**Hand-over after the customer visit**

The customer is a dealer who equips small contract electronics shops. They want a floor-standing SMT pick and place machine to sell under their own label, 200 a year. They pay about €14,000, so our build cost should stay under €10,000.

**Work**
- Boards 60 to 400 mm wide and up to 450 mm long, with parts up to 20 mm tall.
- Parts from 0402 chips (1.0 x 0.5 mm) to 20 g connectors.
- 3,000 placements an hour, within ±0.05 mm.

**Feeders**
- The machine must hold 64 of the dealer's own tape feeders at once.
- They sit at 16 mm pitch, on a 4 mm front pin below the pick point and a 6 mm bore in the heel. The heel's face is 132 mm behind that pin, and its bore 8 mm below the feeder's base.
- Each weighs 1.2 kg loaded and needs 24 V and a trigger through a three-pin M10 round plug.

**Where it stands**
- Indoor workshops, one or two shifts.
- About two thirds stand alone, with a seated operator loading boards by hand. The rest go between machines built to IPC-SMEMA-9851: transfer height 940 to 965 mm, fixed front edge, 5 mm of board edge free of parts.
- Room is 1.7 m wide, 1.8 m deep and 1.8 m high, including the operator's station but not the feeders.
- At most 700 kg. Two people must be able to roll it into place on a level floor.

**Supplies**
- 220 V single phase, 600 W in normal running.
- Shop air at 5 to 6 bar.
- The dealer's monitors have VESA 100 mounts.

**Safety and service**
- Moving parts are to be guarded, and opening a guard must stop them. An emergency stop is needed wherever someone changes reels.
- These shops have no fitters. The placing head must come off and go back within half an hour, without realignment.

Processes and suppliers are open.

The designer's answer:

## How many nozzles 3,000 an hour takes

I assume 1 m/s and 20 m/s² in the plane. A 300 mm move then takes 0.35 s. A 46 mm stroke down and up, with a short dwell, takes 0.28 s. Travel and camera take 0.95 s per round. Each part adds two strokes, and each further part adds 0.27 s of short moves.

| Nozzles | Round | Parts per hour |
|---|---|---|
| 1 | 1.5 s | 2,400 |
| 2 | 2.3 s | 3,100, no margin |
| 4 | 4.0 s | 3,600 |

I take four. They stand 24 mm apart, just clear of their 20 mm motors and 22 mm slides. Nozzles 1 and 3 are then three feeder pitches apart, so they pick together, as do 2 and 4. A 32 mm pitch would pick all four at once, but needs a head 24 mm wider.

## Fitting 64 feeders into 1.7 m

One bank is 64 × 16 = 1,024 mm long and needs about 1.1 m of X travel. The cabinet alone would then exceed 1.7 m. Two facing banks of 32 need 496 mm between end feeders plus 72 mm across the nozzles, so X travel is 630 mm. The pick lines lie at y = ±328, so Y travel is 680 mm.

Each plate has 38 positions, and all four nozzles reach the middle 34. The outer two at each end serve only some of them.

Moving the board in Y would shake placed parts and break the conveyor line. The board stays clamped and a beam carries the head over it.

## Beam and drives

| Choice | Taken | Rejected |
|---|---|---|
| X and Y drive | Ground 20 mm lead ball screws | Belts: their stretch would call for linear scales to hold 0.05 mm |
| Y drive | One screw, on the left | Two screws: a second servo, drive and screw against the cost aim |
| X beam | 105 x 30 mm aluminium, lying flat | The same bar on edge |

A 6 kg head (estimate) at 20 m/s² pushes with 120 N. By FL³/48EI over 900 mm, the flat beam bends 0.009 mm sideways; on edge it would bend 0.11 mm. The flat beam sags about 0.055 mm under the head, but the sprung nozzles take up height.

The one-sided drive costs stiffness in yaw. With the head at the far end the moment is about 380 N × 0.45 m + 120 N × 0.765 m = 263 N m. Two carriages per rail, 72 mm apart, share it at about 1.8 kN each, well within the dynamic rating of a size 20 guide, about 10 kN. Play is the concern: 1 µm across one pair becomes 12.5 µm at the other rail, so the Y carriages must be ordered preloaded, which the parts list doesn't say yet.

| Axis | Needed | Available |
|---|---|---|
| Y | (25 kg moving + 16 kg equivalent rotating) × 20 = 820 N | 3.8 N m × 2π × 0.9 / 0.02 m = 1,070 N peak |
| X | about 15 kg in all × 20 = 300 N | the same drive |
| Lift | 0.36 kg × 20 + 5 N net spring = 12 N | 0.13 N m × 2π / 0.032 m = 25.5 N at 0.5 m/s |
| Rotation | 2.5e-6 kg m² × 840 rad/s² = 0.002 N m | 0.015 N m |

The masses are estimates. The Y servo gives only about 355 N continuously, so its heating over full rounds is to be tested. At 3,000 rpm the screws must not whirl. With the nut at its far end, the free lengths are about 780 mm in Y and 720 mm in X. With cores near 17 and 13 mm, the limits are about 4,200 and 3,800 rpm.

Past each limit sensor there are 24 mm to the buffers in Y and 10 mm in X. Full braking from 1 m/s needs about 19 and 7 mm.

## A head that comes off without realignment

A carrier plate stays on the X carriages. The head sits on it with two dowels and four screws.

The lift motors are 42 mm wide, so they stand in two staggered rows behind the head plate. Each drives its slide by a belt. A return spring of about 2.6 N holds up about 2.2 N of slide when power fails, which saves a brake.

The nozzle yields 4.5 mm on a bought ball spline. A plain pin in a slot with 0.02 mm play at 2.5 mm radius would turn 0.46°, or 0.08 mm at the ends of a 20 mm long part.

The largest nozzle, 5 mm bore at 80 kPa, holds 1.6 N. A 20 g part at 20 m/s² and friction of 0.4 needs 1.2 N. If it is 20 mm tall, it comes close to tipping over the nozzle's 6.5 mm rim at that rate (0.4 N × 10 mm against 1.4 N × 3.25 mm), so tall heavy parts travel at 10 m/s², where 0.7 N is enough.

Four upward cameras at nozzle pitch see all four parts in one stop. A fifth serves large parts, and a sixth on the head finds the board's marks.

## Holding boards from 60 to 400 mm

The front rail is fixed. Two belt-linked lead screws move the rear one. Air slides press the board up against plates that reach 4 mm over its edge, so its top is always at 786 mm.

Loose pins in the deck's holes support the middle. Lowered, they stand 9 mm above the deck, under the rear rail's path. The operator leaves in only those that will meet bare board.

If only the motion board shut off the air, a fault in it could move clamps, stop or supports under an open hood. The regulator therefore carries a dump valve on the stepper drivers' supply. A hood or an emergency stop cuts that supply, and the valve then vents all the cylinders.

Each feeder plate rests on two risers and two pads. On the risers alone, 380 N of feeders would bend the 20 mm plate about 0.4 mm; over the 260 mm between pads it bends under 0.01 mm.

## Materials and processes at 200 a year

A cast frame needs a pattern and moulded covers need tools. Cut, folded and welded stock needs neither.

| Pieces | Material | Process and what it asks |
|---|---|---|
| Stand | S235 tube | Sawn, welded; only the four deck pads are faced |
| Deck, 1,000 x 800 x 30 mm | S235 | Plasma cut, milled, ground; 188 kg to steady the gantry |
| Posts, Y beams | S235 | Milled or ground; a row of pins aligns the master rail, so no shoulder is needed |
| X beam, conveyor rails, machined brackets | 6061-T6 | Milled from bar, anodised |
| Cabinet covers | DC01, mostly 1.5 mm | Laser cut, folded, powder coated |
| Nozzle holders | Brass C360 | Turned, with both bores in one set-up |
| Hood windows | Acrylic | Laser cut, held by strips |

Both long axes share one drive housing design. Guides, screws, motors, valves, cameras and nozzles are bought.

## Four lines to the head

Stepper drivers and valve switches ride on the head. Only vacuum, blow-off air, one power and data cable and one camera lead run through both drag chains. A third chain serves the rear conveyor rail.

## Assembly and service

1. Weld and coat the stand; add castors, feet and electrics.
2. Bolt on the deck, then the conveyor, cameras and feeder banks.
3. Fit posts, Y beams and X beam. Tighten the second rails, nuts and tail supports while traversing.
4. Fit the bench-built head, lay cables and hoses, then fit covers, hoods and console and connect their leads.

Side hatches reach the gantry's servos, screws and grease nipples.

## Check against the brief

| Target | Verdict |
|---|---|
| Boards 60–400 x 450 mm | Met: 50–450 wide, 520 long within reach of camera and nozzles |
| Parts 20 mm tall | Met: tips travel 46 mm above the board, so a 20 mm part passes over another with 6 mm to spare |
| 20 g parts | Met by calculation, with the largest nozzle and half the acceleration for tall parts |
| 0402 chips; 3,000 an hour; ±0.05 mm | To be tested; yaw is the main risk to accuracy |
| 64 feeders, their fit and plugs | Fit and plugs met: 6 mm dowels 132 mm behind the front pins and 8 mm below the plate's top, 32 sockets per bank. Open until the dealer gives them: the feeders' current (each bank has 1 A) and pick height (tips reach down to 42 mm above the plate) |
| Transfer height 940–965 mm | **Missed**: boards run at 782 mm |
| Fixed front edge, 5 mm free edge | Met: front rail fixed, 4 mm used |
| 1.7 x 1.8 x 1.8 m | Met: 1.48 x 1.57 x 1.61 m |
| 700 kg, rolled by two people | Mass met: 580 kg on four 250 kg castors; rolling to be tested |
| 220 V, 600 W | To be tested: pump, computer and monitor take 230 W, leaving 370 W |
| Air at 5–6 bar | Met: at 5 bar the clamps push 33 N each against about 5 N of bare board, the supports 75 N against 25 N of plate, ram and pins |
| VESA 100 | Met: four M4 holes at 100 x 100 mm |
| Guards | **Missed** in part: opening a hood cuts both servo drives, the stepper supply and the cylinders' air, but the feeder bays and board ports are open |
| Emergency stops | Met: front and rear |
| Head exchange in half an hour | To be tested |
| Seated operator loading by hand | **Missed**: the keyboard tray is at 920 mm, and there is no knee room at the board ports |
| One or two shifts | Not shown: the life of guides, screws, belts and chain cables has to be worked out |
| Under €10,000 | Not costed; the single Y screw, shared housing and covers without moulds serve it, but all parts must be priced before release |

The low conveyor is near table height for the seated operator, but the keyboard tray is at 920 mm and the closed side panels leave no knee room at the board ports. Both must be redrawn for sitting. In a line the machine needs a plinth of about 170 mm, which brings it to 1.78 m. Two adaptor leads for its four-pin signal sockets must come in the box of each machine for a line. The plinth must bolt under the stand and carry the castors and feet, since two people can't lift 580 kg onto it.

Between feeder plate and hood, 282 mm stays open wherever no feeder stands, and about 207 mm over seated feeders, which stay under the lift sensors' beam 75 mm above the plate. Before sale that needs blanking pieces and, on each hood, a screen that hangs down to just above the dealer's feeders and clears the keyboard tray as it swings, with gas springs strong enough to hold the heavier hood open. How high the feeders and their reels stand behind that beam, where the screen hangs and swings, has to come from the dealer.

Each board port needs a light curtain that cuts the drives when a hand follows the board in. How it tells a hand from a board, and whether the gantry stops in time, has to be worked out; it adds cost and may slow loading by hand.

The model that follows doesn't yet have the tray and knee room for sitting, the plinth, adaptor leads, blanking pieces, screens or light curtains. The guarding holds up every machine's release, the plinth and leads only that of machines for a line, the tray and knee room only that of machines that stand alone.

design.py (build123d, millimetres) builds the pieces and their assembly, and ends with product, the parts list, where each made piece names the folder of its shop programs. Its other words: bodies: what moves as one, the first standing still; joins: how the copies of a body hold; joints: a tree, each at 0 in the pose drawn; stops: copies that meet at the end of a range; loops: pins that close a linkage; couples: gears, screws, belts and cables; springs: their two ends; cables: drawn only; order: each copy with the way it comes from, and how far; show: about six seconds of the product at work; carries: the load of its use; yearly: how many are made in a year; spec: the ratings, loads, sizes and flows of such a product; drives: what moves each axis; tools: tool points with their payload. Part 1 of 7:

FILE: design.py
"""Pick and place machine: an XY gantry with four nozzles over a conveyor and two feeder banks."""

import math
import re
from collections import defaultdict, namedtuple
from contextlib import contextmanager

from build123d import *


# Cabinet
HALF_W, HALF_D, BAY = 658, 680, 402
SKIRT, SEAM, ROOF, ROOF_R = 115, 725, 1305, 40
SHEET, STOUT, PLATE = 1.5, 2, 3
COLUMN_X = (HALF_W + BAY) / 2
RECESS_Y, RECESS_TOP, FLANGE = 300, 645, 25
SERVICE_W, SERVICE_Z, SERVICE_INSET = 556, (208, 604), 34
DOOR_X, DOOR_Z, DOOR_GAP = (-634, -445), (235, 471), 1.5
DOOR_HINGE_Z, LOCK_AT = (279, 429), (-458, 349)
GAUGE_WINDOW, GAUGE_AT = ((-577, -476), (388, 444)), (-533, 417)
HOOD_HALF, HOOD_HINGE_Y, HOOD_HINGE_X, HOOD_OPEN = 400, 330, 280, 60
HOOD_CREASE, HOOD_LIP, HOOD_RIM, KNUCKLE = 1045, 23, 48, 5
HOOD_TAIL = -265  # meets a rubber stop before the gas springs top out
WINDOW_W, WINDOW_Z, PANE = 665, (1077, 1243), 4
STRUT_FOOT, STRUT_EYE = (-575, 1126), (-440, 1274)  # an arm of 57 with the hood shut and 114 with it open
HOOD_REST, HOOD_SWITCH = (-580, ROOF - HOOD_RIM - 6), (-540, ROOF - HOOD_RIM - 10)
GANTRY_GAP = ((-490, 600), (SEAM, 1075))
HEAD_GAP = ((-440, 420), (SEAM, 1210))  # lets the head run on to its buffers
BOARD_PORT, TUNNEL_W, TUNNEL_SKIRT = (470, (758, 812)), 536, 792  # passes a board with parts 22 tall on either side
FAN_AT, FAN_HOLES = (0, 540), 105
HATCH, HATCH_LAP = (1120, (885, 1130)), 20  # reaches servos, screws and grease nipples
PANEL_EARTH, COVER_EARTH, HOUSING_EARTH = (-30, 240), (-COLUMN_X + 70, 420), (-450, 800)
ISOLATOR_AT, GLAND_AT, AIR_INLET_AT = (-COLUMN_X, 560), (-COLUMN_X - 40, 280), (-COLUMN_X + 40, 280)
LINE_SOCKET_AT, REAR_STOP_X = [(-COLUMN_X - 40, 350), (-COLUMN_X + 40, 350)], 460

# Console
TOWER_Y, TOWER_D, TOWER_STEM, TOWER_TIER, TOWER_LENS = 390, 50, 130, 58, 52
MONITOR, MONITOR_AT, MONITOR_BACK = (370, 304, 52), (586, 1340), 738
VESA, VESA_Z = 100, 1367  # VESA MIS-D 100, M4
BUTTON_PLATE, BUTTON_X, BUTTON_Z = ((458, 609), (1044, 1119)), (486, 529, 572), 1086
USB_X, POWER_X, USB_Z, LEAD_HOLE = (440, 490), 539, 749, (MONITOR_AT[0], 1196)
TRAY_X, TRAY_Z, TRAY_FRONT, GUSSET_X = (350, 792), 920, 860, (406, 586)
SHELF_X, SHELF_Z, SHELF_FRONT = (622, 815), 990, 830
ARM_T, BACKING_T, TRAY_BACKING, ARM_BACKING = 4, 5, (878, 985), (1170, 1265)

# Stand, of hollow sections (width, height, wall)
MAIN_TUBE, SILL_TUBE, LIGHT_TUBE = (80, 80, 4), (50, 100, 4), (40, 60, 3)
FRAME_X = HALF_W - SHEET
LEG_X, LEG_Y, UPRIGHT_Y = BAY - MAIN_TUBE[0] / 2, 245, 480
SILL_L, WAIST_L = 1320, 1290
FOOT_X, FOOT_Y, FOOT_D, FOOT_PLATE_T = 584, 605, 125, 15
CASTOR_X, CASTOR_Y = 554, 490
DECK, DECK_T, DECK_SIZE, PAD_T = 690, 30, (1000, 800), 12
LEG_Z = (SKIRT + MAIN_TUBE[1], DECK - DECK_T - PAD_T)
UPRIGHT_Z = (SKIRT + SILL_TUBE[1], SEAM - LIGHT_TUBE[1] / 2)
INNER_X = LEG_X - MAIN_TUBE[0] / 2
PANEL_Y, PANEL_Z, EQUIPMENT_X = -20, (210, 560), 505
CABLE_HOLES = [(-160, -335), (109, -335), (-205, 300)]
LOOM_Y, LOOM_Z, LOOM_PITCH, LACING_BAR, LACING_Z, LACING_OUT = -64.5, 547, 4.5, (220, 16), 411, 40
HOLDER_STEM = 4.8  # hole for a push-mount cable holder

# Gantry
X_TRAVEL, Y_TRAVEL, Z_TRAVEL, COMPLIANCE, LEAD = 630, 680, 50, 4.5, 20
Y_RAIL_X, POST_Y, Y_BEAM_W, Y_BEAM_Z = 450, 310, 50, (815, 855)
BEAM_Y, BEAM_Z, BEAM_STEP = (67, 172), (908, 938), 405
SCREW_Y, X_SCREW_Z, Y_SCREW_Z, TOP_RAIL_Y = 112, 960, 1025, 154
X_MOTOR_X, Y_MOTOR_Y, X_TAIL, Y_TAIL = -490, -415, (425, 445), (580, 600)
HOUSING, HOUSING_FOOT, THRUST_AT, THRUST_W, CAP_T = 60, (86, 12), 62, 8, 6
CAP_AT = THRUST_AT + 2 * THRUST_W
HOUSING_L = CAP_AT - 0.5  # the thrust bearings stand proud, so that the cap clamps their outer rings
X_RAIL_L, Y_RAIL_L, CARRIAGE_GAP, SPACER_L = 780, 870, 72, 120
FLAG_L, OVERRUN = 30, 1  # a limit sensor trips this far past the travel; the buffers lie 24 (Y) and 10 (X) further, and braking from 1 m/s takes 20 and 7
NUT_FLOAT, NUT_SHIM = 0.6, 0.5  # a ball nut centres itself in its seat before its flange is tightened
RAIL_PIN, RAIL_PIN_PROUD, RAIL_PIN_PITCH, FRAME_DOWEL = (4, 12), 3.5, 165, (6, 20)
BEAM_END_Z = X_SCREW_Z - HOUSING / 2
FRONT_RAIL_Z = sum(BEAM_Z) / 2
CHAIN, CHAIN_PITCH = (52, 20), 20
X_CHAIN_Y, X_CHAIN_R, X_CHAIN_BEND, X_CHAIN_RUNS = 236, 70, -300, (660, 60)
Y_CHAIN_X, Y_CHAIN_R, Y_CHAIN_BEND, Y_CHAIN_RUNS = -530, 40, -95, (380, 220)
X_TRAY, LEAD_LANE = (-385, 398), (174, 206)  # the head's leads lie between beam and chain
WIDTH_CHAIN_PLACE, WIDTH_CHAIN_R, WIDTH_CHAIN_RUNS = (532, 350, 600), 40, (440, 60)

# Profile guides and ball nuts, to their catalogue sizes
Guide = namedtuple("Guide", "rail_w rail_h pitch rail_m rail_screw rail_grip height width length under holes m thread")
SIZE_20 = Guide(20, 15.5, 60, 5, 16, 7, 28, 42, 69, 6, (32, 32), 5, 8)
SIZE_15 = Guide(15, 12.5, 60, 3, 16, 8, 24, 34, 57, 4.5, (26, 26), 4, 6.5)
SIZE_9 = Guide(9, 6.5, 20, 3, 8, 3, 10, 20, 40, 2, (16, 15), 3, 4)
Nut = namedtuple("Nut", "screw d length flange flats circle m")
NUT_16, NUT_20, NUT_FLANGE = Nut(16, 32, 45, 53, 34, 42, 4), Nut(20, 39, 47, 62, 41, 50, 5), 10

# Head: y from the row of nozzles
HEAD_X, NOZZLE_PITCH, TIP_Z = -X_TRAVEL / 2, 24, 832
NOZZLE_X = [HEAD_X + (k - 1.5) * NOZZLE_PITCH for k in range(4)]
FIDUCIAL_X = NOZZLE_X[-1] + NOZZLE_PITCH
HEAD_W, HEAD_Y, HEAD_Z, CHEEK_T = 140, (27, 35), (866, 1200), 6
COVER_Y, COVER_JOG, COVER_HOLE = (-22, -56), (938, 968), (7, 12)
SADDLE_W, SADDLE_Z = 60, (941, 984)
CARRIER_Y, CARRIER_Z, HEAD_DOWEL = (HEAD_Y[1], BEAM_Y[0] - SIZE_15.height), (881, SADDLE_Z[1]), (6, 14)
SLIDE_W, SLIDE_Y, SLIDE_FOOT, LUG_Z = 22, (12, 17), (903, 908), (1052, 1066)
LUG_X = -3  # the back of the slide's lug stands clear of the teeth on the belt's return run
Z_RAIL_L, Z_CARRIAGE, Z_IDLER, Z_MOTOR, Z_SENSOR = 90, 950, 994, (1078, 1122), 1054
PULLEY_16, PULLEY_30, BELT_BACK, BELT_W = 9.7, 18.6, 0.75, 6  # 2GT pulleys over their teeth
BELT_TOOTH, IDLER_SLOT = (1.2, 0.75), 3.5  # groove for a 2GT tooth; slot in which an idler tensions its belt
RETURN_X, RETURN_Y, RETURN_Z = -8, 5.5, (966, 1054)
RETURN_SPRING, NOZZLE_SPRING = (8, 0.7), (4.5, 0.4)  # outside and wire
HOLDER_D, HOLDER_Z, SPINDLE_D, SHAFT_END = 13, (855, 901), 5, 893
PLUNGER_Z, GRUB_Z, SEAL_Z, DETENT_Z = (843, 882), 897, 845, 848.2
PLUNGER_D, PISTON_D, PLUNGER_BORE, SEAL_GROOVE = 4.99, 4.96, 2, (3.4, 1.4)
SPLINE_D, SPLINE_Z, SPLINE_KEYWAY, SPLINE_BALL = 10, (855, 873), (2, 6, 1.2), 1.2  # size 5 ball spline
STOP_RING, RING_ROOM = (6.5, 4, 0.6), (8, 5.5)  # outside, groove and thickness; the bore that it rises in
DETENT_BALL, DETENT_R, DETENT_BAND = 2, 3.05, (3, 0.25)
DETENT_CONE, DETENT_DROP = 60, 0.1  # each ball's hole ends in a cone, which catches it this much further in when the nozzle is off
NOZZLES = {"Nozzle": (1.2, 0.7), "Fine nozzle": (0.5, 0.25), "Medium nozzle": (3.5, 2.2), "Large nozzle": (6.5, 5)}  # tip and bore
MANIFOLD_Y, MANIFOLD_Z, GALLERY_Y, GALLERY_Z = (-32, 0), (998, 1026), (-23, -9), 1013
HEAD_BOARD, HEAD_BOARD_Z, HEAD_BOARD_HOLES = (136, 116), 1138, (126, 106)

# Conveyor: the front rail; the rear one is the same, turned half round
BOARD_W, BOARD_MIN, BOARD_PLAY, BOARD_Z = 450, 50, 1, 786
GUIDE, EDGE_STRIP = -BOARD_W / 2, 4  # nothing reaches further in from the guide; IPC-SMEMA-9851 keeps 5 free of parts
LIP, LIP_Z, LEAD_IN = 2, 782.3, (10, 4, 6)  # the guide lip overhangs the belt, and opens at 22 degrees at each end
EDGE = GUIDE - LIP
RAIL_L, RAIL_Y, RAIL_Z = 1300, (EDGE - 12, EDGE), (766, BOARD_Z)
STAGE_X, STAGE_SPANS, BELT_MOTOR_X = (-468, 0, 468), (336, 560, 336), (-580, 150, 580)
IDLER_D, IDLER_Z, SNUB_X, SNUB_Z, DRIVE_D, DRIVE_Z = 12, 775, 18, 756, 20, 730
FLAT_BELT, FLAT_BELT_Y = (3, 1), EDGE + 2.7
HOLD_DOWN_X, CLAMP_Z, CLAMP_LIFT, BLADE_L = (-250, -150, -50, 50, 150, 250), 735, 5, 536
BLADE_Y = (GUIDE + EDGE_STRIP - SHEET, GUIDE + EDGE_STRIP)
CLAMP_DEPTH = BLADE_Y[0] - RAIL_Y[0]
STOP_X, STOP_Z, STOP_DEPTH, STOP_LIFT = 212, 731, 18, 25
STOP_FACE, STOP_TOP = 265, 760  # the longest board rests within reach of the camera and every nozzle; the belt backs shorter ones to the middle
SUPPORT_X, SUPPORT_Y, SUPPORT_D, SUPPORT_LIFT = (-220, -110, 0, 110, 220), (-150, -75, 0, 75), 8, 85
SUPPORT_HOLE, SUPPORT_T, SUPPORT_BRACKET_T, RAM_Y, RAM_H = 8.2, 6, 5, 20, 136
SUPPORT_Z = DECK - DECK_T - SUPPORT_LIFT
RAIL_HOLDER_X = (-490, -325, -112, 112, 325, 490)
WIDTH_RAIL_X, WIDTH_RAIL_L, WIDTH_CARRIAGE_Y = 370, 460, 257
WIDTH_SCREW_X, WIDTH_SCREW_Z, WIDTH_LEAD, WIDTH_BLOCK_Y, WIDTH_MOTOR_X = 325, 716, 4, (292, 304), -260
WIDTH_BELT_Y, WIDTH_MOTOR_Z, LINK_IDLER = (311, 329), 720, (275, 707)
DECK_SENSORS = [(-415, -186), (245, -199), (415, -186), (-485, 233)]

# Feeder banks and cameras
SLOTS, SLOT_PITCH, BANK_L, BANK_Y, BANK_Z = 38, 16, 800, (-460, -350), (720, 740)
PICK_Y, BANK_NOSE, GUIDE_SLOT = -328, (-312, 729), (4.2, 16)  # the tape pockets lie 12 inside the travel, over the nose of the plate
BAR_Y, BAR_Z, SOCKETS, SOCKET_PITCH, SOCKET_Z = -430, (632, 699), 32, 21, (665, 648)
SOCKET_M, SOCKET_NUT, SOCKET_DEPTH = 10, (13, 2), 8
RISER_X, RISER_W, BANK_PAD_X, LIFT_SENSOR_X, LIFT_SENSOR_Z, LIFT_POST_T = 373, 54, 130, 386, 815, 8
CAMERA_Y, CAMERA_BOX, CAMERA_TOP, PRECISION_X, PRECISION_BOX, BIN_X = -277, (140, 44), 768, -140, 64, 235
LAMINATE = 1.6
BANK_PAD = (28, 9)
LIGHT_BOARD, LIGHT_WINDOW, LIGHT_BOARD_HOLES = (120, 36), (18, 16), [(-55, 0), (55, 0)]
FEEDER_BOARD, FEEDER_BOARD_HOLES = (334, 56), [(x, 22) for x in (-155, 0, 155)] + [(x, -21) for x in (-157.5, -73.5, 10.5, 94.5, 136.5)]
MOTION_BOARD, MOTION_BOARD_AT = (220, 150), (-180, 320)
MOTION_BOARD_HOLES = [(x, y) for x in (-105, 0, 105) for y in (-70, 0, 70)]

# The boards' sockets
BELT_NAMES = [f"{side} {stage} belt" for side in ("front", "rear") for stage in ("waiting", "placing", "exit")]
INPUTS = ["X home", "X end", "Y home", "Y end", "waiting", "placing", "exit", "width home", "front lifted", "rear lifted", "pressure", "start", "stopped", "hood"]
OUTPUTS = ["tower", "head", "front feeders", "rear feeders", "ring light", "fast light", "valves"]
MOTION_SOCKETS = {
    **{name: (-78 + 26 * k, 60) for k, name in enumerate([*BELT_NAMES, "width"])},
    **{name: (-84 + 14 * k, -60) for k, name in enumerate(INPUTS)},
    **{name: (-66 + 22 * k, -32) for k, name in enumerate(OUTPUTS)},
    "supply": (-88, 10), "USB": (-94, -32), "X servo": (86, 8), "Y servo": (86, -12), "upstream": (84, -32), "downstream": (98, -32),
}
HEAD_SOCKET_Y = {"lift": 43, "link": 32, "home": 21, "turn": -44, "valve": -52}
FEEDER_LINKS, LIGHT_SOCKET = [(-115.5, -12), (94.5, -12)], (52, 9)

# Metric screws: pitch, clearance hole, counterbore; clinch nuts: hole, body, height
PITCH = {2: 0.4, 2.5: 0.45, 3: 0.5, 4: 0.7, 5: 0.8, 6: 1, 8: 1.25, 10: 1.5}
CLEARANCE = {2: 2.4, 2.5: 2.9, 3: 3.4, 4: 4.5, 5: 5.5, 6: 6.6, 8: 9, 10: 11}
COUNTERBORE = {3: 6.5, 4: 7.8, 5: 9.5, 6: 11, 8: 14}
RIVET_NUT, PIN_GRIP = (7, 11.5), 0.02  # hole and set length of an M5 rivet nut; a pressed pin's hole is reamed this much under
CLINCH = {3: (4.2, 6.3, 1.5), 4: (5.4, 7.9, 2), 5: (6.4, 8.7, 2), 6: (8.7, 11, 4)}
CAP, BUTTON, SUNK, GRUB = "Cap screw", "Button screw", "Countersunk screw", "Set screw"
STANDARD = {CAP: "ISO4762", BUTTON: "ISO7380", SUNK: "ISO10642", GRUB: "ISO4026"}

S235, DC01, STAINLESS, ALU, ALU_SHEET = "mild steel S235", "steel DC01", "stainless steel 304", "aluminium 6061-T6", "aluminium 5052-H32"
WHITE, GREY, BLACK, ANODISED, BLACKENED, ZINC = "#f3f4f7 paint", "#73777e paint", "#17171a paint", "black anodised", "blackened steel", "zinc steel"


# ---------------------------------------------------------------- Features

CUT = Mode.SUBTRACT
WAY = {"+X": (1, 0, 0), "-X": (-1, 0, 0), "+Y": (0, 1, 0), "-Y": (0, -1, 0), "+Z": (0, 0, 1), "-Z": (0, 0, -1)}
Screws = namedtuple("Screws", "kind m length grip seats")


def about(datum):
    """Sizes inside count from the machine's zero; the piece's own origin is the datum."""
    return Locations(datum.inverse())


def span(size, middle=0):
    return tuple(sorted(size)) if isinstance(size, tuple) else (middle - size / 2, middle + size / 2)


def grown(limits, by):
    return limits[0] - by, limits[1] + by


def grid(across, along, at=(0, 0)):
    """The corners of a hole pattern; two holes if one of its sizes is 0."""
    return sorted({(u, v) for u in span(across, at[0]) for v in span(along, at[1])})


def row(count, pitch, middle=0):
    return [middle + (k - (count - 1) / 2) * pitch for k in range(count)]


def polar(radius, degrees, at=(0, 0)):
    return at[0] + radius * math.cos(math.radians(degrees)), at[1] + radius * math.sin(math.radians(degrees))


def seat(face, level, u=0, v=0):
    """A place on a face, z pointing out of it. u, v are (y, z), (x, z) or (x, y)."""
    origin = {"X": (level, u, v), "Y": (u, level, v), "Z": (u, v, level)}[face[1]]
    return Plane(origin, x_dir=(0, 1, 0) if face[1] == "X" else (1, 0, 0), z_dir=WAY[face]).location


def plane(axis, level):
    return {"X": Plane.YZ.offset(level), "Y": Plane.XZ.offset(-level), "Z": Plane.XY.offset(level)}[axis]


def block(x, y, z, mode=Mode.ADD):
    limits = [span(size) for size in (x, y, z)]
    with Locations(tuple(low for low, _ in limits)):
        Box(*(high - low for low, high in limits), align=Align.MIN, mode=mode)


def rod(axis, length, d, centres=((0, 0),), mode=Mode.ADD):
    low, high = span(length)
    with Locations(*(seat("+" + axis, (low + high) / 2, *at) for at in centres)):
        Cylinder(d / 2, high - low, mode=mode)


def prism(axis, length, corners, mode=Mode.ADD):
    """A sketch of corners (u, v) or (u, v, radius), extruded along the axis."""
    low, high = span(length)
    with BuildPart(mode=Mode.PRIVATE) as feature:
        with BuildSketch(plane(axis, low)) as sketch:
            Polygon(*(corner[:2] for corner in corners), align=None)
            for u, v, radius in (corner for corner in corners if len(corner) > 2 and corner[2]):
                fillet(sketch.vertices().sort_by_distance((u, v, 0))[0], radius)
        extrude(amount=high - low, dir=WAY["+" + axis])
    add(feature.part, mode=mode)


def slab(axis, length, u, v, radius, mode=Mode.ADD):
    (u0, u1), (v0, v1) = span(u), span(v)
    prism(axis, length, [(u0, v0, radius), (u1, v0, radius), (u1, v1, radius), (u0, v1, radius)], mode)


def hexagon(length, flats, mode=Mode.ADD):
    prism("Z", length, [polar(flats / math.sqrt(3), 60 * k) for k in range(6)], mode)


def turned(profile, mode=Mode.ADD):
    """A profile of (diameter, z), revolved about z."""
    corners = [(0, profile[0][1]), *((d / 2, z) for d, z in profile if d), (0, profile[-1][1])]
    with BuildPart(mode=Mode.PRIVATE) as feature:
        with BuildSketch(Plane.XZ):
            Polygon(*corners, align=None)
        revolve(axis=Axis.Z)
    add(feature.part, mode=mode)


def folded(axis, length, path, t):
    """Sheet that lies to the left of the path. A corner's inside radius is t, or its third number."""
    ways = [(Vector(*b[:2]) - Vector(*a[:2])).normalized() for a, b in zip(path, path[1:])]
    near, far = [], []
    for corner, before, after in zip(path, [ways[0], *ways], [*ways, ways[-1]]):
        mitre = Vector(-before.Y - after.Y, before.X + after.X) * (t / (1 + before.dot(after)))
        turn, r = before.cross(after).Z, corner[2] if len(corner) > 2 else t
        radii = (0, 0) if abs(turn) < 1e-6 else (r + t, r) if turn > 0 else (r, r + t)
        near.append((*corner[:2], radii[0]))
        far.append((corner[0] + mitre.X, corner[1] + mitre.Y, radii[1]))
    prism(axis, length, near + far[::-1])


def tube(axis, length, section, at):
    w, h, wall = section
    slab(axis, length, span(w, at[0]), span(h, at[1]), 2 * wall)
    slab(axis, length, span(w - 2 * wall, at[0]), span(h - 2 * wall, at[1]), wall, CUT)


def bore(places, d, depth, lead=0.5):
    """A flat-bottomed seat with a lead-in chamfer."""
    with Locations(*places):
        turned([(d, -depth), (d, -lead), (d + 2 * lead, 0)], CUT)


def drilled(places, d, depth):
    with Locations(*places):
        turned([(0, -depth - 0.3 * d), (d, -depth), (d, 0)], CUT)


def screws(kind, m, length, grip, face, level, points):
    """Screws that enter their thread at the level, after passing through the grip."""
    return Screws(kind, m, length, grip, [seat(face, level, *at) * Pos(0, 0, grip) for at in points])


def moved(fixing, *places):
    return fixing._replace(seats=[place * at for place in places for at in fixing.seats])


def clear(*fixings, sunk=0):
    """Clearance holes, counterbored if the heads lie sunk."""
    for kind, m, _, grip, seats in fixings:
        d = CLEARANCE[m]
        mouth = [(d, (d - 2.3 * m) / 2), (2.3 * m, 0)] if kind == SUNK else [(d, 0)]
        with Locations(*seats):
            turned([(d, -grip), *mouth, *([(COUNTERBORE[m], 0), (COUNTERBORE[m], sunk)] if sunk else [])], CUT)


def tapped(*fixings, through=0):
    """Threads through a wall that thick, or blind: two pitches past the screw, drilled two further."""
    for _, m, length, grip, seats in fixings:
        core, full, deep = m - PITCH[m], length + 2 * PITCH[m], length + 4 * PITCH[m]
        floor = [(m, -grip - through)] if through else [(0, -deep - 0.3 * core), (core, -deep), (core, -full), (m, -full)]
        with Locations(*seats):
            turned([*floor, (m, -grip)], CUT)


def clinched(*fixings, t=SHEET):
    """The holes for the clinch nuts that take these screws."""
    for fixing in fixings:
        with Locations(*fixing.seats):
            rod("Z", (-fixing.grip - t, -fixing.grip), CLINCH[fixing.m][0], mode=CUT)


def riveted(*fixings):
    """The holes in a tube's wall for the rivet nuts that take these screws."""
    for fixing in fixings:
        with Locations(*fixing.seats):
            rod("Z", (-fixing.grip - RIVET_NUT[1], -fixing.grip), RIVET_NUT[0], mode=CUT)


def belt(wheels, width, t):
    """A closed belt round wheels (x, y, diameter), anticlockwise; a negative diameter bears on its back."""
    with BuildPart(mode=Mode.PRIVATE) as feature:
        with BuildSketch():
            for out, mode in ((t, Mode.ADD), (0, CUT)):
                radii = [d / 2 + out - (t if d < 0 else 0) for _, _, d in wheels]
                leaves = []
                for k, (x, y, _) in enumerate(wheels):
                    n = (k + 1) % len(wheels)
                    dx, dy = wheels[n][0] - x, wheels[n][1] - y
                    leaves.append(math.degrees(math.atan2(dy, dx) - math.acos((radii[k] - radii[n]) / math.hypot(dx, dy))))
                with BuildLine():
                    for k, wheel in enumerate(wheels):
                        wrap = (leaves[k] - leaves[k - 1]) % 360 - (360 if wheel[2] < 0 else 0)
                        Line(polar(radii[k - 1], leaves[k - 1], wheels[k - 1]), polar(radii[k], leaves[k - 1], wheel))
                        ThreePointArc(*(polar(radii[k], leaves[k - 1] + wrap * share, wheel) for share in (0, 0.5, 1)))
                make_face(mode=mode)
        extrude(amount=width / 2, both=True)
    add(feature.part)


# ---------------------------------------------------------------- Parts list

PIECES = {}


def made(name, material, finish, **more):
    PIECES[name] = {"folder": name.lower().replace(" ", "_"), "material": material, "finish": finish, **more}
    return lambda function: function


def bought(name, sold_as, material=None, finish=None, grams=None, **more):
    known = {"bought": sold_as, "material": material, "finish": finish, "grams": grams, **more}
    PIECES[name] = {key: value for key, value in known.items() if value}
    return lambda function: function


def thread(male, d, z0, z1, pitch=None, at=Location()):
    return {"male": male, "d": d, "pitch": pitch or PITCH[d], "from": list((at * Pos(0, 0, z0)).position), "to": list((at * Pos(0, 0, z1)).position)}


def threads_for(fixing, depth):
    return [thread(False, fixing.m, -fixing.grip, -fixing.grip - depth, at=at) for at in fixing.seats]


# ---------------------------------------------------------------- Places and fastenings

HERE, HALF_TURN, FLIP = Location(), Rot(0, 0, 180), Rot(180, 0, 0)
BOTH = [HERE, HALF_TURN]


def shifts(xs=(0,), ys=(0,), zs=(0,)):
    """From the first of these places to each of them."""
    return [Pos(x - xs[0], y - ys[0], z - zs[0]) for x in xs for y in ys for z in zs]


def nested(outer, inner):
    return [a * b for a in outer for b in inner]


def corners_flipped(z):
    """The four corners, for a flat piece at this height that is turned over for the other hand."""
    return nested(BOTH, [HERE, Pos(0, 0, 2 * z) * Rot(0, 180, 0)])


def rail_screws(guide, length):
    return screws(CAP, guide.rail_m, guide.rail_screw, guide.rail_grip, "+Z", 0, [(x, 0) for x in row(int((length - 10) // guide.pitch) + 1, guide.pitch)])


def rail_pins(guide, place):
    """The row of pins that a master rail is pushed against."""
    return [place * Pos(x, -(guide.rail_w + RAIL_PIN[0]) / 2) for x in row(5, RAIL_PIN_PITCH)]


def carriage_screws(guide, length, grip):
    return screws(CAP, guide.m, length, grip, "+Z", guide.height, grid(*guide.holes))


def stepper_screws(length, grip):
    return screws(CAP, 3, length, grip, "+Z", 0, grid(31, 31))  # NEMA 17


def nut_screws(nut):
    return screws(CAP, nut.m, 20, NUT_FLANGE, "+Z", 0, [polar(nut.circle / 2, a) for a in (30, 150, 210, 330)])


def opened(y, z):
    """Where a point of the front hood lies when that is open."""
    pivot = (-HOOD_HINGE_Y, ROOF + KNUCKLE)
    return polar(math.dist((y, z), pivot), math.degrees(math.atan2(z - pivot[1], y - pivot[0])) - HOOD_OPEN, pivot)


# Stand
SILL_AT = Pos(-FRAME_X + SILL_TUBE[0] / 2, 0, SKIRT + SILL_TUBE[1] / 2)
WAIST_AT = Pos(-FRAME_X + LIGHT_TUBE[0] / 2, 0, SEAM)
UPRIGHT_AT = Pos(WAIST_AT.position.X, -UPRIGHT_Y, UPRIGHT_Z[0])
CROSS_SILL_AT = Pos(0, -LEG_Y, SKIRT + MAIN_TUBE[1] / 2)
LEG_AT = Pos(-LEG_X, -LEG_Y, LEG_Z[0])
TOP_RAIL_Z = LEG_Z[1] - MAIN_TUBE[1] / 2
PAD_AT = Pos(-LEG_X, -LEG_Y, LEG_Z[1])
FOOT_PLATE_AT = Pos(-FOOT_X, -FOOT_Y, SKIRT - FOOT_PLATE_T)
FOOT_PLATES = nested(corners_flipped(SKIRT - FOOT_PLATE_T / 2), [FOOT_PLATE_AT])
CASTOR_AT = Pos(-CASTOR_X, -CASTOR_Y, SKIRT - FOOT_PLATE_T)
DECK_AT = Pos(0, 0, DECK)
CASTOR_SCREWS = screws(CAP, 8, 16, 4, "-Z", 0, grid(56, 72))
DECK_SCREWS = screws(CAP, 10, 40, DECK_T, "+Z", DECK - DECK_T, grid(830, 2 * LEG_Y) + grid(580, 2 * LEG_Y))
FLOOR_PAN_AT = Pos(0, 0, SKIRT)
FLOOR_PAN_SCREWS = screws(BUTTON, 5, 12, SHEET, "-Z", SKIRT, [(x, y) for x in row(3, 500) for y in span(2 * LEG_Y)])
COLUMN_PAN_AT = Pos(-COLUMN_X, -FOOT_Y, SKIRT)
COLUMN_PAN_SCREWS = screws(BUTTON, 5, 10, SHEET, "+Z", SKIRT, grid(920, 940) + grid(920, 1280))
STAND_EARTH = Pos(-60, -LEG_Y, LEG_Z[0])
STRAP_EARTH = Pos(WAIST_AT.position.X, HOUSING_EARTH[0] + 50, SEAM + LIGHT_TUBE[1] / 2)

# Electrical bay
PANEL_AT = seat("-Y", PANEL_Y)
PANEL_DATUM = Pos(0, PANEL_Y, PANEL_Z[0])
PANEL_SCREWS = [screws(BUTTON, 5, 12, STOUT, face, x, [(-LEG_Y, z) for z in grown(PANEL_Z, -40)]) for face, x in (("+X", -INNER_X), ("-X", INNER_X))]
SERVO_DRIVES = [PANEL_AT * Pos(x, 455) for x in (110, 175)]
SUPPLY_AT, FILTER_AT, ISLAND_AT, DIN_AT = (PANEL_AT * Pos(*at) for at in ((-180, 485), (255, 470), (10, 470), (140, 280)))
BLOW_OFF_AT, BLOW_OFF_SCREWS = PANEL_AT * Pos(65, 509), screws(BUTTON, 4, 8, 3, "+Z", 0, grid(0, 60))
DIN_X = {"Breaker": [110], "Contactor": [62, 15], "Safety relay": [-22, -47], "Terminal block": [-105]}
MOTION_AT = PANEL_AT * Pos(*MOTION_BOARD_AT, 10)
SERVO_DRIVE_SCREWS = screws(BUTTON, 4, 8, 3, "+Z", 0, grid(0, 172))
SUPPLY_SCREWS = screws(BUTTON, 4, 8, 3, "+Z", 0, grid(227, 0))
FILTER_SCREWS = screws(BUTTON, 4, 8, 3, "+Z", 0, grid(0, 97))
DIN_SCREWS = screws(BUTTON, 4, 6, 1, "+Z", 0, grid(320, 0))
MOTION_SCREWS = screws(BUTTON, 3, 6, LAMINATE, "+Z", 0, MOTION_BOARD_HOLES)
LACING_AT = PANEL_AT * Pos(MOTION_BOARD_AT[0], LACING_Z)
LACING_SCREWS = screws(BUTTON, 3, 6, STOUT, "+Z", 0, grid(LACING_BAR[0] - 10, 0))
LOOM_RINGS = [(x, PANEL_Z[1] - 14) for x in (-310, -40, 215, 300)] + [(x, PANEL_Z[0] + 7) for x in (-305, -170, -50, 308)] + [(-305, 312)]
PANEL_UNITS = {
    "Servo drive": (SERVO_DRIVES, SERVO_DRIVE_SCREWS),
    "Power supply": ([SUPPLY_AT], SUPPLY_SCREWS),
    "Mains filter": ([FILTER_AT], FILTER_SCREWS),
    "Valve island": ([ISLAND_AT], FILTER_SCREWS),
    "Blow-off regulator": ([BLOW_OFF_AT], BLOW_OFF_SCREWS),
    "DIN rail": ([DIN_AT], DIN_SCREWS),
}
PANEL_NUTS = [moved(fixing, *places) for places, fixing in PANEL_UNITS.values()] + [moved(MOTION_SCREWS, PANEL_AT * Pos(*MOTION_BOARD_AT)), moved(LACING_SCREWS, LACING_AT)]
EQUIPMENT_AT = Pos(-EQUIPMENT_X, 0, LEG_Z[0] + PLATE)
EQUIPMENT_SHELF_SCREWS = screws(BUTTON, 5, 16, PLATE, "+Z", LEG_Z[0], grid(140, 2 * LEG_Y, (-EQUIPMENT_X, 0)))
EQUIPMENT_SCREWS = screws(BUTTON, 5, 8, 3, "+Z", 0, grid(166, 200))

# Y axis
POST_AT = Pos(-Y_RAIL_X, -POST_Y, DECK)
SIDES = shifts(span(2 * Y_RAIL_X))
POSTS = shifts(span(2 * Y_RAIL_X), span(2 * POST_Y))
POST_FOOT_SCREWS = screws(CAP, 8, 30, 16, "+Z", DECK, grid(28, 78, (-Y_RAIL_X, -POST_Y)))
POST_TOP_SCREWS = screws(CAP, 8, 45, 31, "+Z", Y_BEAM_Z[0], grid(31, 0, (-Y_RAIL_X, 6 - POST_Y)))
POST_FOOT_DOWELS = [Pos(*at, DECK) for at in grid(0, 78, (-Y_RAIL_X, -POST_Y))]
POST_TOP_DOWEL = Pos(-Y_RAIL_X, -POST_Y - 10, Y_BEAM_Z[0])
TUNNEL_SCREWS = screws(BUTTON, 4, 10, SHEET, "-Z", Y_BEAM_Z[0], grid(30, 460, (-Y_RAIL_X, 0)))
Y_BEAM_AT = Pos(-Y_RAIL_X, 0, Y_BEAM_Z[0])
Y_GUIDE_AT = Pos(-Y_RAIL_X, SCREW_Y, Y_BEAM_Z[1]) * Rot(0, 0, -90)
Y_RAIL_SCREWS = moved(rail_screws(SIZE_20, Y_RAIL_L), Y_GUIDE_AT)
Y_RAIL_PINS = rail_pins(SIZE_20, Y_GUIDE_AT)
BUFFER_SCREWS = screws(CAP, 4, 20, 11, "+Z", 0, grid(0, 18, (8, 0)))
Y_BUFFERS = [Y_GUIDE_AT * turn * Pos(Y_RAIL_L / 2 + 0.5, 0) for turn in BOTH]
SPACER_Z = (Y_BEAM_Z[1] + SIZE_20.height, BEAM_Z[0])
SPACER_AT = Pos(-Y_RAIL_X, SCREW_Y, SPACER_Z[0])
Y_CARRIAGES = [Y_GUIDE_AT * turn * Pos(CARRIAGE_GAP / 2, 0) for turn in BOTH]  # a pair on each rail takes the yaw of the one-sided drive
SPACER_SCREWS = moved(carriage_screws(SIZE_20, 25, 19), *Y_CARRIAGES)
BEAM_DOWELS = [Pos(-Y_RAIL_X, y, BEAM_Z[0]) for y in span(60, SCREW_Y)]
X_DRIVE = seat("+X", X_MOTOR_X, SCREW_Y, X_SCREW_Z)
Y_DRIVE = seat("+Y", Y_MOTOR_Y, -Y_RAIL_X, Y_SCREW_Z) * HALF_TURN
SERVO_SCREWS = screws(CAP, 5, 16, 7, "-Z", 0, [polar(35, 45 + 90 * k) for k in range(4)])  # 60 flange, PCD 70
BEARING_CAP_SCREWS = screws(CAP, 4, 16, CAP_AT + CAP_T - HOUSING_L, "+Z", HOUSING_L, grid(34, 34))
HOUSING_HOLES = grid(72, 30, (0, 40))
Y_HOUSING_SCREWS = screws(CAP, 6, 25, HOUSING_FOOT[1], "+Y", -HOUSING / 2, HOUSING_HOLES)
BEAM_END_T = BEAM_END_Z - BEAM_Z[0]
X_HOUSING_SCREWS = moved(screws(CAP, 6, 45, HOUSING_FOOT[1] + BEAM_END_T, "+Y", -HOUSING / 2 - BEAM_END_T, HOUSING_HOLES), X_DRIVE)
PEDESTAL_AT = Pos(-Y_RAIL_X, Y_MOTOR_Y + 40, Y_BEAM_Z[1])
PEDESTAL_SCREWS = screws(CAP, 8, 55, 40, "-Z", Y_BEAM_Z[1], grid(28, 28, (-Y_RAIL_X, Y_MOTOR_Y + 40)))
Y_TAIL_AT = Pos(-Y_RAIL_X, Y_TAIL[0], Y_BEAM_Z[1])
Y_TAIL_SCREWS = screws(CAP, 8, 55, 40, "-Z", Y_BEAM_Z[1], grid(28, 0, (-Y_RAIL_X, sum(Y_TAIL) / 2)))
Y_NUT_AT = Y_DRIVE * Pos(0, 0, SCREW_Y + 20 - Y_MOTOR_Y)
NUT_BRACKET_AT = Pos(-Y_RAIL_X, SCREW_Y, Y_SCREW_Z)
NUT_BRACKET_SCREWS = screws(CAP, 5, 50, 42, "+Z", X_SCREW_Z + HOUSING / 2, grid(62, 20, (-Y_RAIL_X, SCREW_Y)))
LIMIT_SCREWS = screws(CAP, 3, 8, 3, "+Z", 0, grid(19, 0))
Y_LIMITS = [seat("+X", -Y_RAIL_X + Y_BEAM_W / 2, y, Y_BEAM_Z[1] - 15) for y in span(Y_TRAVEL + FLAG_L + 2 * OVERRUN, SCREW_Y)]
Y_FLAG_AT = Pos(-Y_RAIL_X + Y_BEAM_W / 2 + 7, SCREW_Y, BEAM_Z[0])
Y_FLAG_SCREWS = screws(BUTTON, 3, 8, SHEET, "-Z", 0, grid(0, 10, (14, 0)))

# X axis
X_BEAM_AT = Pos(0, SCREW_Y, BEAM_Z[0])
X_GUIDES = [seat("-Y", BEAM_Y[0], 0, FRONT_RAIL_Z), Pos(0, TOP_RAIL_Y, BEAM_Z[1])]
X_RAIL_SCREWS = moved(rail_screws(SIZE_15, X_RAIL_L), *X_GUIDES)
X_RAIL_PINS = rail_pins(SIZE_15, X_GUIDES[0])
FRONT_CARRIAGES = [X_GUIDES[0] * Pos(x, 0) * turn for x, turn in zip(span(CARRIAGE_GAP, HEAD_X), BOTH[::-1])]  # grease nipples outward
TOP_CARRIAGE = X_GUIDES[1] * Pos(HEAD_X, 0) * HALF_TURN
X_BUFFERS = [X_GUIDES[0] * turn * Pos(X_RAIL_L / 2 + 0.5, 0) for turn in BOTH]
X_TAIL_AT = Pos(X_TAIL[0], SCREW_Y, X_SCREW_Z)
X_TAIL_SCREWS = screws(CAP, 6, 45, HOUSING_FOOT[1] + BEAM_END_T, "+Z", BEAM_Z[0], grid(0, 72, (Y_RAIL_X - 15, SCREW_Y)))
BEAM_END_SCREWS = screws(CAP, 6, 35, BEAM_END_T, "+Z", BEAM_Z[0], grid(0, 72, (Y_RAIL_X + 15, SCREW_Y)))
SADDLE_AT = Pos(HEAD_X, SCREW_Y, X_SCREW_Z)
SADDLE_SCREWS = moved(carriage_screws(SIZE_15, 20, 15), TOP_CARRIAGE)
X_NUT_AT = X_DRIVE * Pos(0, 0, HEAD_X + SADDLE_W / 2 - X_MOTOR_X)
X_LIMITS = [seat("+Y", BEAM_Y[1], x, BEAM_Z[1] - 7) * HALF_TURN for x in span(X_TRAVEL + FLAG_L + 2 * OVERRUN)]
X_FLAG_AT = Pos(HEAD_X, BEAM_Y[1] + 7, SADDLE_Z[1] + SHEET) * Rot(0, 0, -90)
X_FLAG_SCREWS = screws(BUTTON, 3, 8, SHEET, "+Z", -SHEET, grid(0, 10, (14, 0)))

# Cable chains
X_CHAIN_AT = Pos(X_CHAIN_BEND, X_CHAIN_Y, BEAM_Z[0])
Y_CHAIN_AT = Pos(Y_CHAIN_X, Y_CHAIN_BEND, Y_BEAM_Z[0] + 4) * Rot(0, 0, 90)
WIDTH_CHAIN_AT = Pos(*WIDTH_CHAIN_PLACE) * Rot(0, 0, -90)
X_CHAIN_ENDS, Y_CHAIN_ENDS, WIDTH_CHAIN_ENDS = (
    [screws(BUTTON, 4, 6, 2, "+Z", z, grid(0, 18, (run - CHAIN_PITCH / 2, 0))) for run, z in zip(runs, (0, 2 * r))]
    for runs, r in ((X_CHAIN_RUNS, X_CHAIN_R), (Y_CHAIN_RUNS, Y_CHAIN_R), (WIDTH_CHAIN_RUNS, WIDTH_CHAIN_R))
)
X_TRAY_SCREWS = screws(BUTTON, 4, 10, STOUT, "-Z", BEAM_Z[0], [(x, BEAM_Y[1] - 9) for x in row(5, 180, -15)])
Y_TRAY_SCREWS = screws(BUTTON, 5, 10, STOUT, "-X", -Y_RAIL_X - Y_BEAM_W / 2, [(y, Y_BEAM_Z[0] + 22) for y in row(3, 240, -10)])
X_CHAIN_ARM_AT = Pos(HEAD_X, SCREW_Y, SADDLE_Z[1])
X_CHAIN_ARM_SCREWS = screws(BUTTON, 4, 10, STOUT, "+Z", SADDLE_Z[1], grid(24, 0, (HEAD_X, SCREW_Y - 28)))
Y_CHAIN_ARM_SCREWS = screws(BUTTON, 4, 8, STOUT, "-X", -Y_RAIL_X - Y_BEAM_W / 2, grid(12, 0, (SCREW_Y, SPACER_Z[0] + 4.5)))
TRAY_HOLDERS = [(x, sum(LEAD_LANE) / 2) for x in row(7, 125, -100)]
WIDTH_TRAY_SCREWS = screws(BUTTON, 5, 10, STOUT, "+X", DECK_SIZE[0] / 2, [(y, DECK - DECK_T / 2) for y in row(3, 210, 140)])
WIDTH_ARM_SCREWS = screws(BUTTON, 4, 10, STOUT, "+Y", -RAIL_Y[0], grid(16, 0, (WIDTH_CHAIN_PLACE[0], IDLER_Z)))

# Head
HEAD_AT = Pos(HEAD_X, HEAD_Y[0], HEAD_Z[0])
HEAD_CARRIAGE_SCREWS = moved(carriage_screws(SIZE_15, 8, 3.5), *FRONT_CARRIAGES)
HEAD_SADDLE_SCREWS = screws(CAP, 4, 12, 3.5, "-Y", CARRIER_Y[1], grid(2 * NOZZLE_PITCH, 24, (HEAD_X, sum(SADDLE_Z) / 2)))
HEAD_SCREWS = screws(CAP, 4, 16, CARRIER_Y[1] - CARRIER_Y[0], "+Y", HEAD_Y[1], grid(108, grown(CARRIER_Z, -7), (HEAD_X, 0)))  # from behind, over and under the beam
HEAD_DOWELS = [seat("-Y", HEAD_Y[1], x, FRONT_RAIL_Z) for x in span(120, HEAD_X)]
SPINDLES = [Pos(x, 0, 0) for x in NOZZLE_X]
Z_RAIL_AT = seat("-Y", HEAD_Y[0], 0, Z_CARRIAGE - Z_TRAVEL / 2) * Rot(0, 0, 90)
Z_CARRIAGE_AT = Z_RAIL_AT * Pos(Z_TRAVEL / 2, 0)
Z_RAIL_SCREWS = moved(rail_screws(SIZE_9, Z_RAIL_L), Z_RAIL_AT)
Z_STOPS = [Z_RAIL_AT * Pos(x, 0) for x in span(Z_RAIL_L + 4)]
Z_MOTORS = [seat("-Y", HEAD_Y[1], x, Z_MOTOR[k % 2]) for k, x in enumerate(NOZZLE_X)]
Z_MOTOR_SCREWS = moved(stepper_screws(8, 4.5), *Z_MOTORS)
Z_BELT_Y = HEAD_Y[0] - 5
SLIDE_AT = Pos(0, 0, SLIDE_FOOT[1])
SLIDE_SCREWS = moved(carriage_screws(SIZE_9, 8, SLIDE_Y[1] - SLIDE_Y[0]), Z_CARRIAGE_AT)
JAW_X = PULLEY_16 / 2 + BELT_BACK
JAW_AT = Pos(JAW_X, SLIDE_Y[0], LUG_Z[0])
JAW_SCREWS = screws(CAP, 2, 6, STOUT, "+X", JAW_X, grid(0, 5, (SLIDE_Y[0] + 3, sum(LUG_Z) / 2)))
TURN_MOTOR_SCREWS = screws(CAP, 2, 8, SLIDE_FOOT[1] - SLIDE_FOOT[0], "-Z", 0, grid(16, 16))  # NEMA 8
HOLDER_GRUB = screws(GRUB, 3, 4, 0, "-Y", -SPINDLE_D / 2 - 4, [(0, GRUB_Z)])  # bears on the round shaft, which closes the holder's bore
KEY_GRUB = screws(GRUB, 2, 3, 0, "-Y", SPLINE_KEYWAY[2] - SPLINE_D / 2 - 3, [(0, sum(SPLINE_Z) / 2)])  # tightened on the floor of the spline nut's keyway
SMALL_PULLEY_GRUB = screws(GRUB, 3, 4, 0, "+Y", 6, [(0, 7.5)])
LARGE_PULLEY_GRUB = screws(GRUB, 3, 4, 0, "+Y", 7.5, [(0, 7.5)])
FIDUCIAL_AT = Pos(FIDUCIAL_X, 0, SLIDE_FOOT[1])
FIDUCIAL_SCREWS = screws(CAP, 3, 20, HEAD_Y[0] - SLIDE_Y[0], "-Y", HEAD_Y[0], grid(0, 16, (FIDUCIAL_X, SLIDE_FOOT[1] + 48)))
CHEEK_AT = Pos(HEAD_X - HEAD_W / 2, HEAD_Y[0], HEAD_Z[0])
CHEEK_HOLES = [(sum(HEAD_Y) / 2, z) for z in (885, 1020, 1170)]
MANIFOLD_HOLES = [(y, MANIFOLD_Z[0] + 4.5) for y in grown(MANIFOLD_Y, -4.5)]
CHEEK_SCREWS, MANIFOLD_SCREWS = (
    [screws(BUTTON, 3, 12, CHEEK_T, face, x, holes) for face, x in zip(("-X", "+X"), span(HEAD_W, HEAD_X))] for holes in (CHEEK_HOLES, MANIFOLD_HOLES)
)
MANIFOLD_AT = Pos(HEAD_X, sum(MANIFOLD_Y) / 2, MANIFOLD_Z[1])
GALLERY_PLUGS = [screws(GRUB, 8, 8, 0, face, x, [(y, GALLERY_Z) for y in GALLERY_Y]) for face, x in zip(("-X", "+X"), span(HEAD_W, HEAD_X))]
VALVES = [Pos(x, sum(MANIFOLD_Y) / 2, MANIFOLD_Z[1]) for x in NOZZLE_X]
VALVE_SCREWS = screws(CAP, 2.5, 8, 3, "+Z", 0, grid(16, 0))
MANIFOLD_INLETS = [Pos(x, y, MANIFOLD_Z[1]) for x, y in zip(span(110, HEAD_X), GALLERY_Y)]
HEAD_BOARD_AT = seat("-Y", HEAD_Y[0] - 20, HEAD_X, HEAD_BOARD_Z)
HEAD_BOARD_SCREWS = screws(BUTTON, 3, 6, LAMINATE, "+Z", 0, grid(*HEAD_BOARD_HOLES))
COVER_SCREWS = [screws(BUTTON, 3, 8, SHEET, "-Y", y, grid(HEAD_W + CHEEK_T, 0, (HEAD_X, z))) for y, z in ((COVER_Y[1], 990), (COVER_Y[1], 1180))]

# Conveyor
RAIL_AT = Pos(0, EDGE, BOARD_Z)
RAIL_MID = sum(RAIL_Y) / 2
STAGES = [Pos(x, 0, 0) for x in STAGE_X]
BELT_DRIVES = [Pos(x, 0, 0) for x in BELT_MOTOR_X]
END_IDLERS = [[seat("+Y", EDGE, x, IDLER_Z) for x in span(*stage)] for stage in zip(STAGE_SPANS, STAGE_X)]
SNUB_IDLERS = [seat("+Y", EDGE, x, SNUB_Z) for x in span(2 * SNUB_X)]
BELT_MOTOR_AT = seat("+Y", RAIL_Y[0], 0, DRIVE_Z) * Rot(0, 0, 90)
BELT_MOTOR_SCREWS = moved(stepper_screws(12, 8.5), BELT_MOTOR_AT)
BELT_PULLEY_GRUB = screws(GRUB, 3, 8, 0, "+Y", 10, [(0, 5.5)])
MOTOR_PLATE_AT = Pos(0, EDGE, DRIVE_Z)
MOTOR_PLATE_SCREWS = screws(CAP, 4, 25, 15.5, "+Z", RAIL_Z[0], grid(52, 0, (0, RAIL_MID)))
STRIP_AT = Pos(0, EDGE, IDLER_Z)
STRIP_SCREWS = screws(SUNK, 3, 10, 4, "+Y", EDGE, grid(200, 0, (0, IDLER_Z + 0.5)))
HOLD_DOWNS = [Pos(x, 0, 0) for x in HOLD_DOWN_X]
HOLD_DOWN_SCREWS = screws(SUNK, 3, 10, PLATE, "+Z", BOARD_Z, grid(22, 0, (0, RAIL_MID)))
HANGER_SCREWS = screws(CAP, 4, 16, 6, "-Y", RAIL_Y[0], grid(160, 0, (0, IDLER_Z)))
CLAMP_AT = seat("+Y", RAIL_Y[0], 0, CLAMP_Z) * HALF_TURN
CLAMP_BODY_SCREWS = screws(CAP, 4, 12, 6, "-Z", 0, grid(40, 36))
BLADE_SCREWS = screws(BUTTON, 4, 6, SHEET, "+Z", CLAMP_DEPTH, grid(30, 0))
STOP_AT = seat("-Y", -EDGE, STOP_X, STOP_Z)
STOP_HANGER_SCREWS = screws(CAP, 4, 25, 15.5, "+Z", RAIL_Z[0], grid(36, 0, (STOP_X, -RAIL_MID)))
STOP_SCREWS = screws(CAP, 3, 16, 8, "+Z", 0, grid(18, 0, (0, 18)))
FINGER_SCREWS = screws(BUTTON, 3, 8, PLATE, "+Z", STOP_DEPTH, grid(18, 0, (0, -19)))
RAIL_HOLDERS = [seat("+Y", -RAIL_Y[0], x, IDLER_Z) for x in RAIL_HOLDER_X]
SUPPORT_AT, RAM_AT = Pos(0, 0, SUPPORT_Z), Pos(0, RAM_Y, SUPPORT_Z - SUPPORT_T - RAM_H)
SUPPORT_BRACKET_SCREWS = screws(CAP, 6, 20, SUPPORT_BRACKET_T, "-Z", DECK - DECK_T, grid(90, 24, (0, SUPPORT_Y[-1] + 62)))
RAM_SCREWS = screws(BUTTON, 5, 12, SUPPORT_BRACKET_T, "-Z", 0, grid(22, 22))
SUPPORT_SCREWS = screws(SUNK, 5, 12, SUPPORT_T, "+Z", RAM_H, grid(24, 14))
LEG_SCREWS = screws(CAP, 4, 25, 15.5, "+Z", RAIL_Z[0], grid(30, 0, (-WIDTH_RAIL_X, RAIL_MID)))
WIDTH_SIDES = shifts(span(2 * WIDTH_RAIL_X))
FRONT_LEG_AT, REAR_LEG_AT = Pos(-WIDTH_RAIL_X, EDGE, DECK), Pos(-WIDTH_RAIL_X, -EDGE, DECK + SIZE_15.height)
FRONT_LEG_SCREWS = screws(CAP, 6, 20, 10, "+Z", DECK, grid(26, 0, (-WIDTH_RAIL_X, EDGE - 26)))
WIDTH_RAIL_AT = Pos(-WIDTH_RAIL_X, WIDTH_CARRIAGE_Y - (BOARD_W - BOARD_MIN) / 2, DECK) * Rot(0, 0, 90)
WIDTH_CARRIAGE_AT = WIDTH_RAIL_AT * Pos((BOARD_W - BOARD_MIN) / 2, 0)
WIDTH_RAIL_SCREWS = moved(rail_screws(SIZE_15, WIDTH_RAIL_L), WIDTH_RAIL_AT)
WIDTH_BUFFERS = nested(WIDTH_SIDES, [WIDTH_RAIL_AT * turn * Pos(WIDTH_RAIL_L / 2 + 0.5, 0) for turn in BOTH])
REAR_LEG_SCREWS = moved(carriage_screws(SIZE_15, 16, 11), WIDTH_CARRIAGE_AT)
SCREW_SIDES = shifts(span(2 * WIDTH_SCREW_X))
WIDTH_SCREW_AT = seat("+Y", 0, -WIDTH_SCREW_X, WIDTH_SCREW_Z) * HALF_TURN
WIDTH_NUT_AT = seat("-Y", -EDGE, -WIDTH_SCREW_X, WIDTH_SCREW_Z)
WIDTH_NUT_SCREWS = screws(CAP, 3, 12, 4, "+Z", 0, grid(22, 0))
WIDTH_BLOCK_AT = Pos(-WIDTH_SCREW_X, WIDTH_BLOCK_Y[0], DECK)
WIDTH_BLOCK_SCREWS = screws(CAP, 4, 50, 42, "+Z", DECK, grid(32, 0, (-WIDTH_SCREW_X, sum(WIDTH_BLOCK_Y) / 2)))
WIDTH_MOTOR_AT = seat("+Y", WIDTH_BLOCK_Y[1] - PLATE, WIDTH_MOTOR_X, WIDTH_MOTOR_Z) * HALF_TURN
WIDTH_MOTOR_SCREWS = moved(stepper_screws(6, PLATE), WIDTH_MOTOR_AT)
WIDTH_BRACKET_AT = Pos(WIDTH_MOTOR_X, WIDTH_BLOCK_Y[1], DECK)
WIDTH_BRACKET_SCREWS = screws(CAP, 4, 12, PLATE, "+Z", DECK, grid(28, 0, (WIDTH_MOTOR_X, WIDTH_BLOCK_Y[1] + 16)))
LINK_IDLER_AT = seat("+Y", WIDTH_BELT_Y[1] - 5, *LINK_IDLER)
IDLER_BRACKET_AT = Pos(LINK_IDLER[0], LINK_IDLER_AT.position.Y, DECK)
IDLER_BRACKET_SCREWS = screws(CAP, 4, 12, PLATE, "+Z", 0, grid(18, 0, (0, 16)))

# Feeder banks and cameras
BANK_AT = Pos(0, BANK_Y[0], BANK_Z[0])
RISER_AT = Pos(-RISER_X, BANK_Y[1], DECK)

BANK_PAD_SCREWS = screws(CAP, 8, 55, 41, "+Z", DECK, grid(2 * BANK_PAD_X, 0, (0, -380)))
BANK_SCREWS = screws(CAP, 8, 65, BANK_Z[1] - DECK, "+Z", DECK, grid(2 * RISER_X - 30, 24, (0, -374)))
BANK_DOWELS = [Pos(x, -374, DECK) for x in span(2 * RISER_X)]
FEEDER_PINS = [seat("-Y", BANK_Y[0], x, BANK_Z[0] + 12) for x in row(SLOTS, SLOT_PITCH)]
COMB_SCREWS = screws(BUTTON, 4, 10, STOUT, "-Z", BANK_Z[0], [(x, BANK_Y[0] + 20) for x in row(4, 12 * SLOT_PITCH)])
BAR_AT = Pos(0, BAR_Y, BAR_Z[0])
BAR_SCREWS = screws(BUTTON, 4, 10, SHEET, "-Y", BAR_Y + SHEET, grid(784, 36, (0, 662)))
FEEDER_SOCKETS = [(x, SOCKET_Z[k % 2]) for k, x in enumerate(row(SOCKETS, SOCKET_PITCH))]
FEEDER_BOARDS = [seat("-Y", BAR_Y + SOCKET_DEPTH + LAMINATE, x, SOCKET_Z[0]) for x in span(SOCKETS * SOCKET_PITCH / 2)]
FEEDER_BOARD_SCREWS = screws(BUTTON, 3, 6, LAMINATE, "-Z", LAMINATE, FEEDER_BOARD_HOLES)
LIFT_POST_AT = Pos(-LIFT_SENSOR_X, BANK_Y[1] - 22, BANK_Z[1])
LIFT_POSTS = [LIFT_POST_AT, Pos(2 * LIFT_SENSOR_X, 0, 0) * LIFT_POST_AT]
LIFT_POST_SCREWS = screws(CAP, 4, 16, LIFT_POST_T, "+Z", 0, grid(0, 13, (0, -25)))
LIFT_SENSOR_AT = seat("+Y", 0, 0, LIFT_SENSOR_Z - BANK_Z[1])
LIFT_SENSOR_SCREWS = screws(BUTTON, 3, 12, LIFT_POST_T, "-Z", 0, grid(0, 20))
CAMERA_AT, PRECISION_AT, BIN_AT = (Pos(x, CAMERA_Y, DECK) for x in (0, PRECISION_X, BIN_X))
CAMERA_H = CAMERA_TOP - DECK
CAMERA_BOX_SCREWS = screws(CAP, 5, 20, 10, "+Z", 0, grid(CAMERA_BOX[0] + 14, 0, (0, 12)))
FAST_CAMERAS = [Pos(x, 0, 6) for x in row(4, NOZZLE_PITCH)]
FAST_CAMERA_SCREWS = screws(CAP, 3, 6, 2.5, "-Z", 0, grid(0, 16))
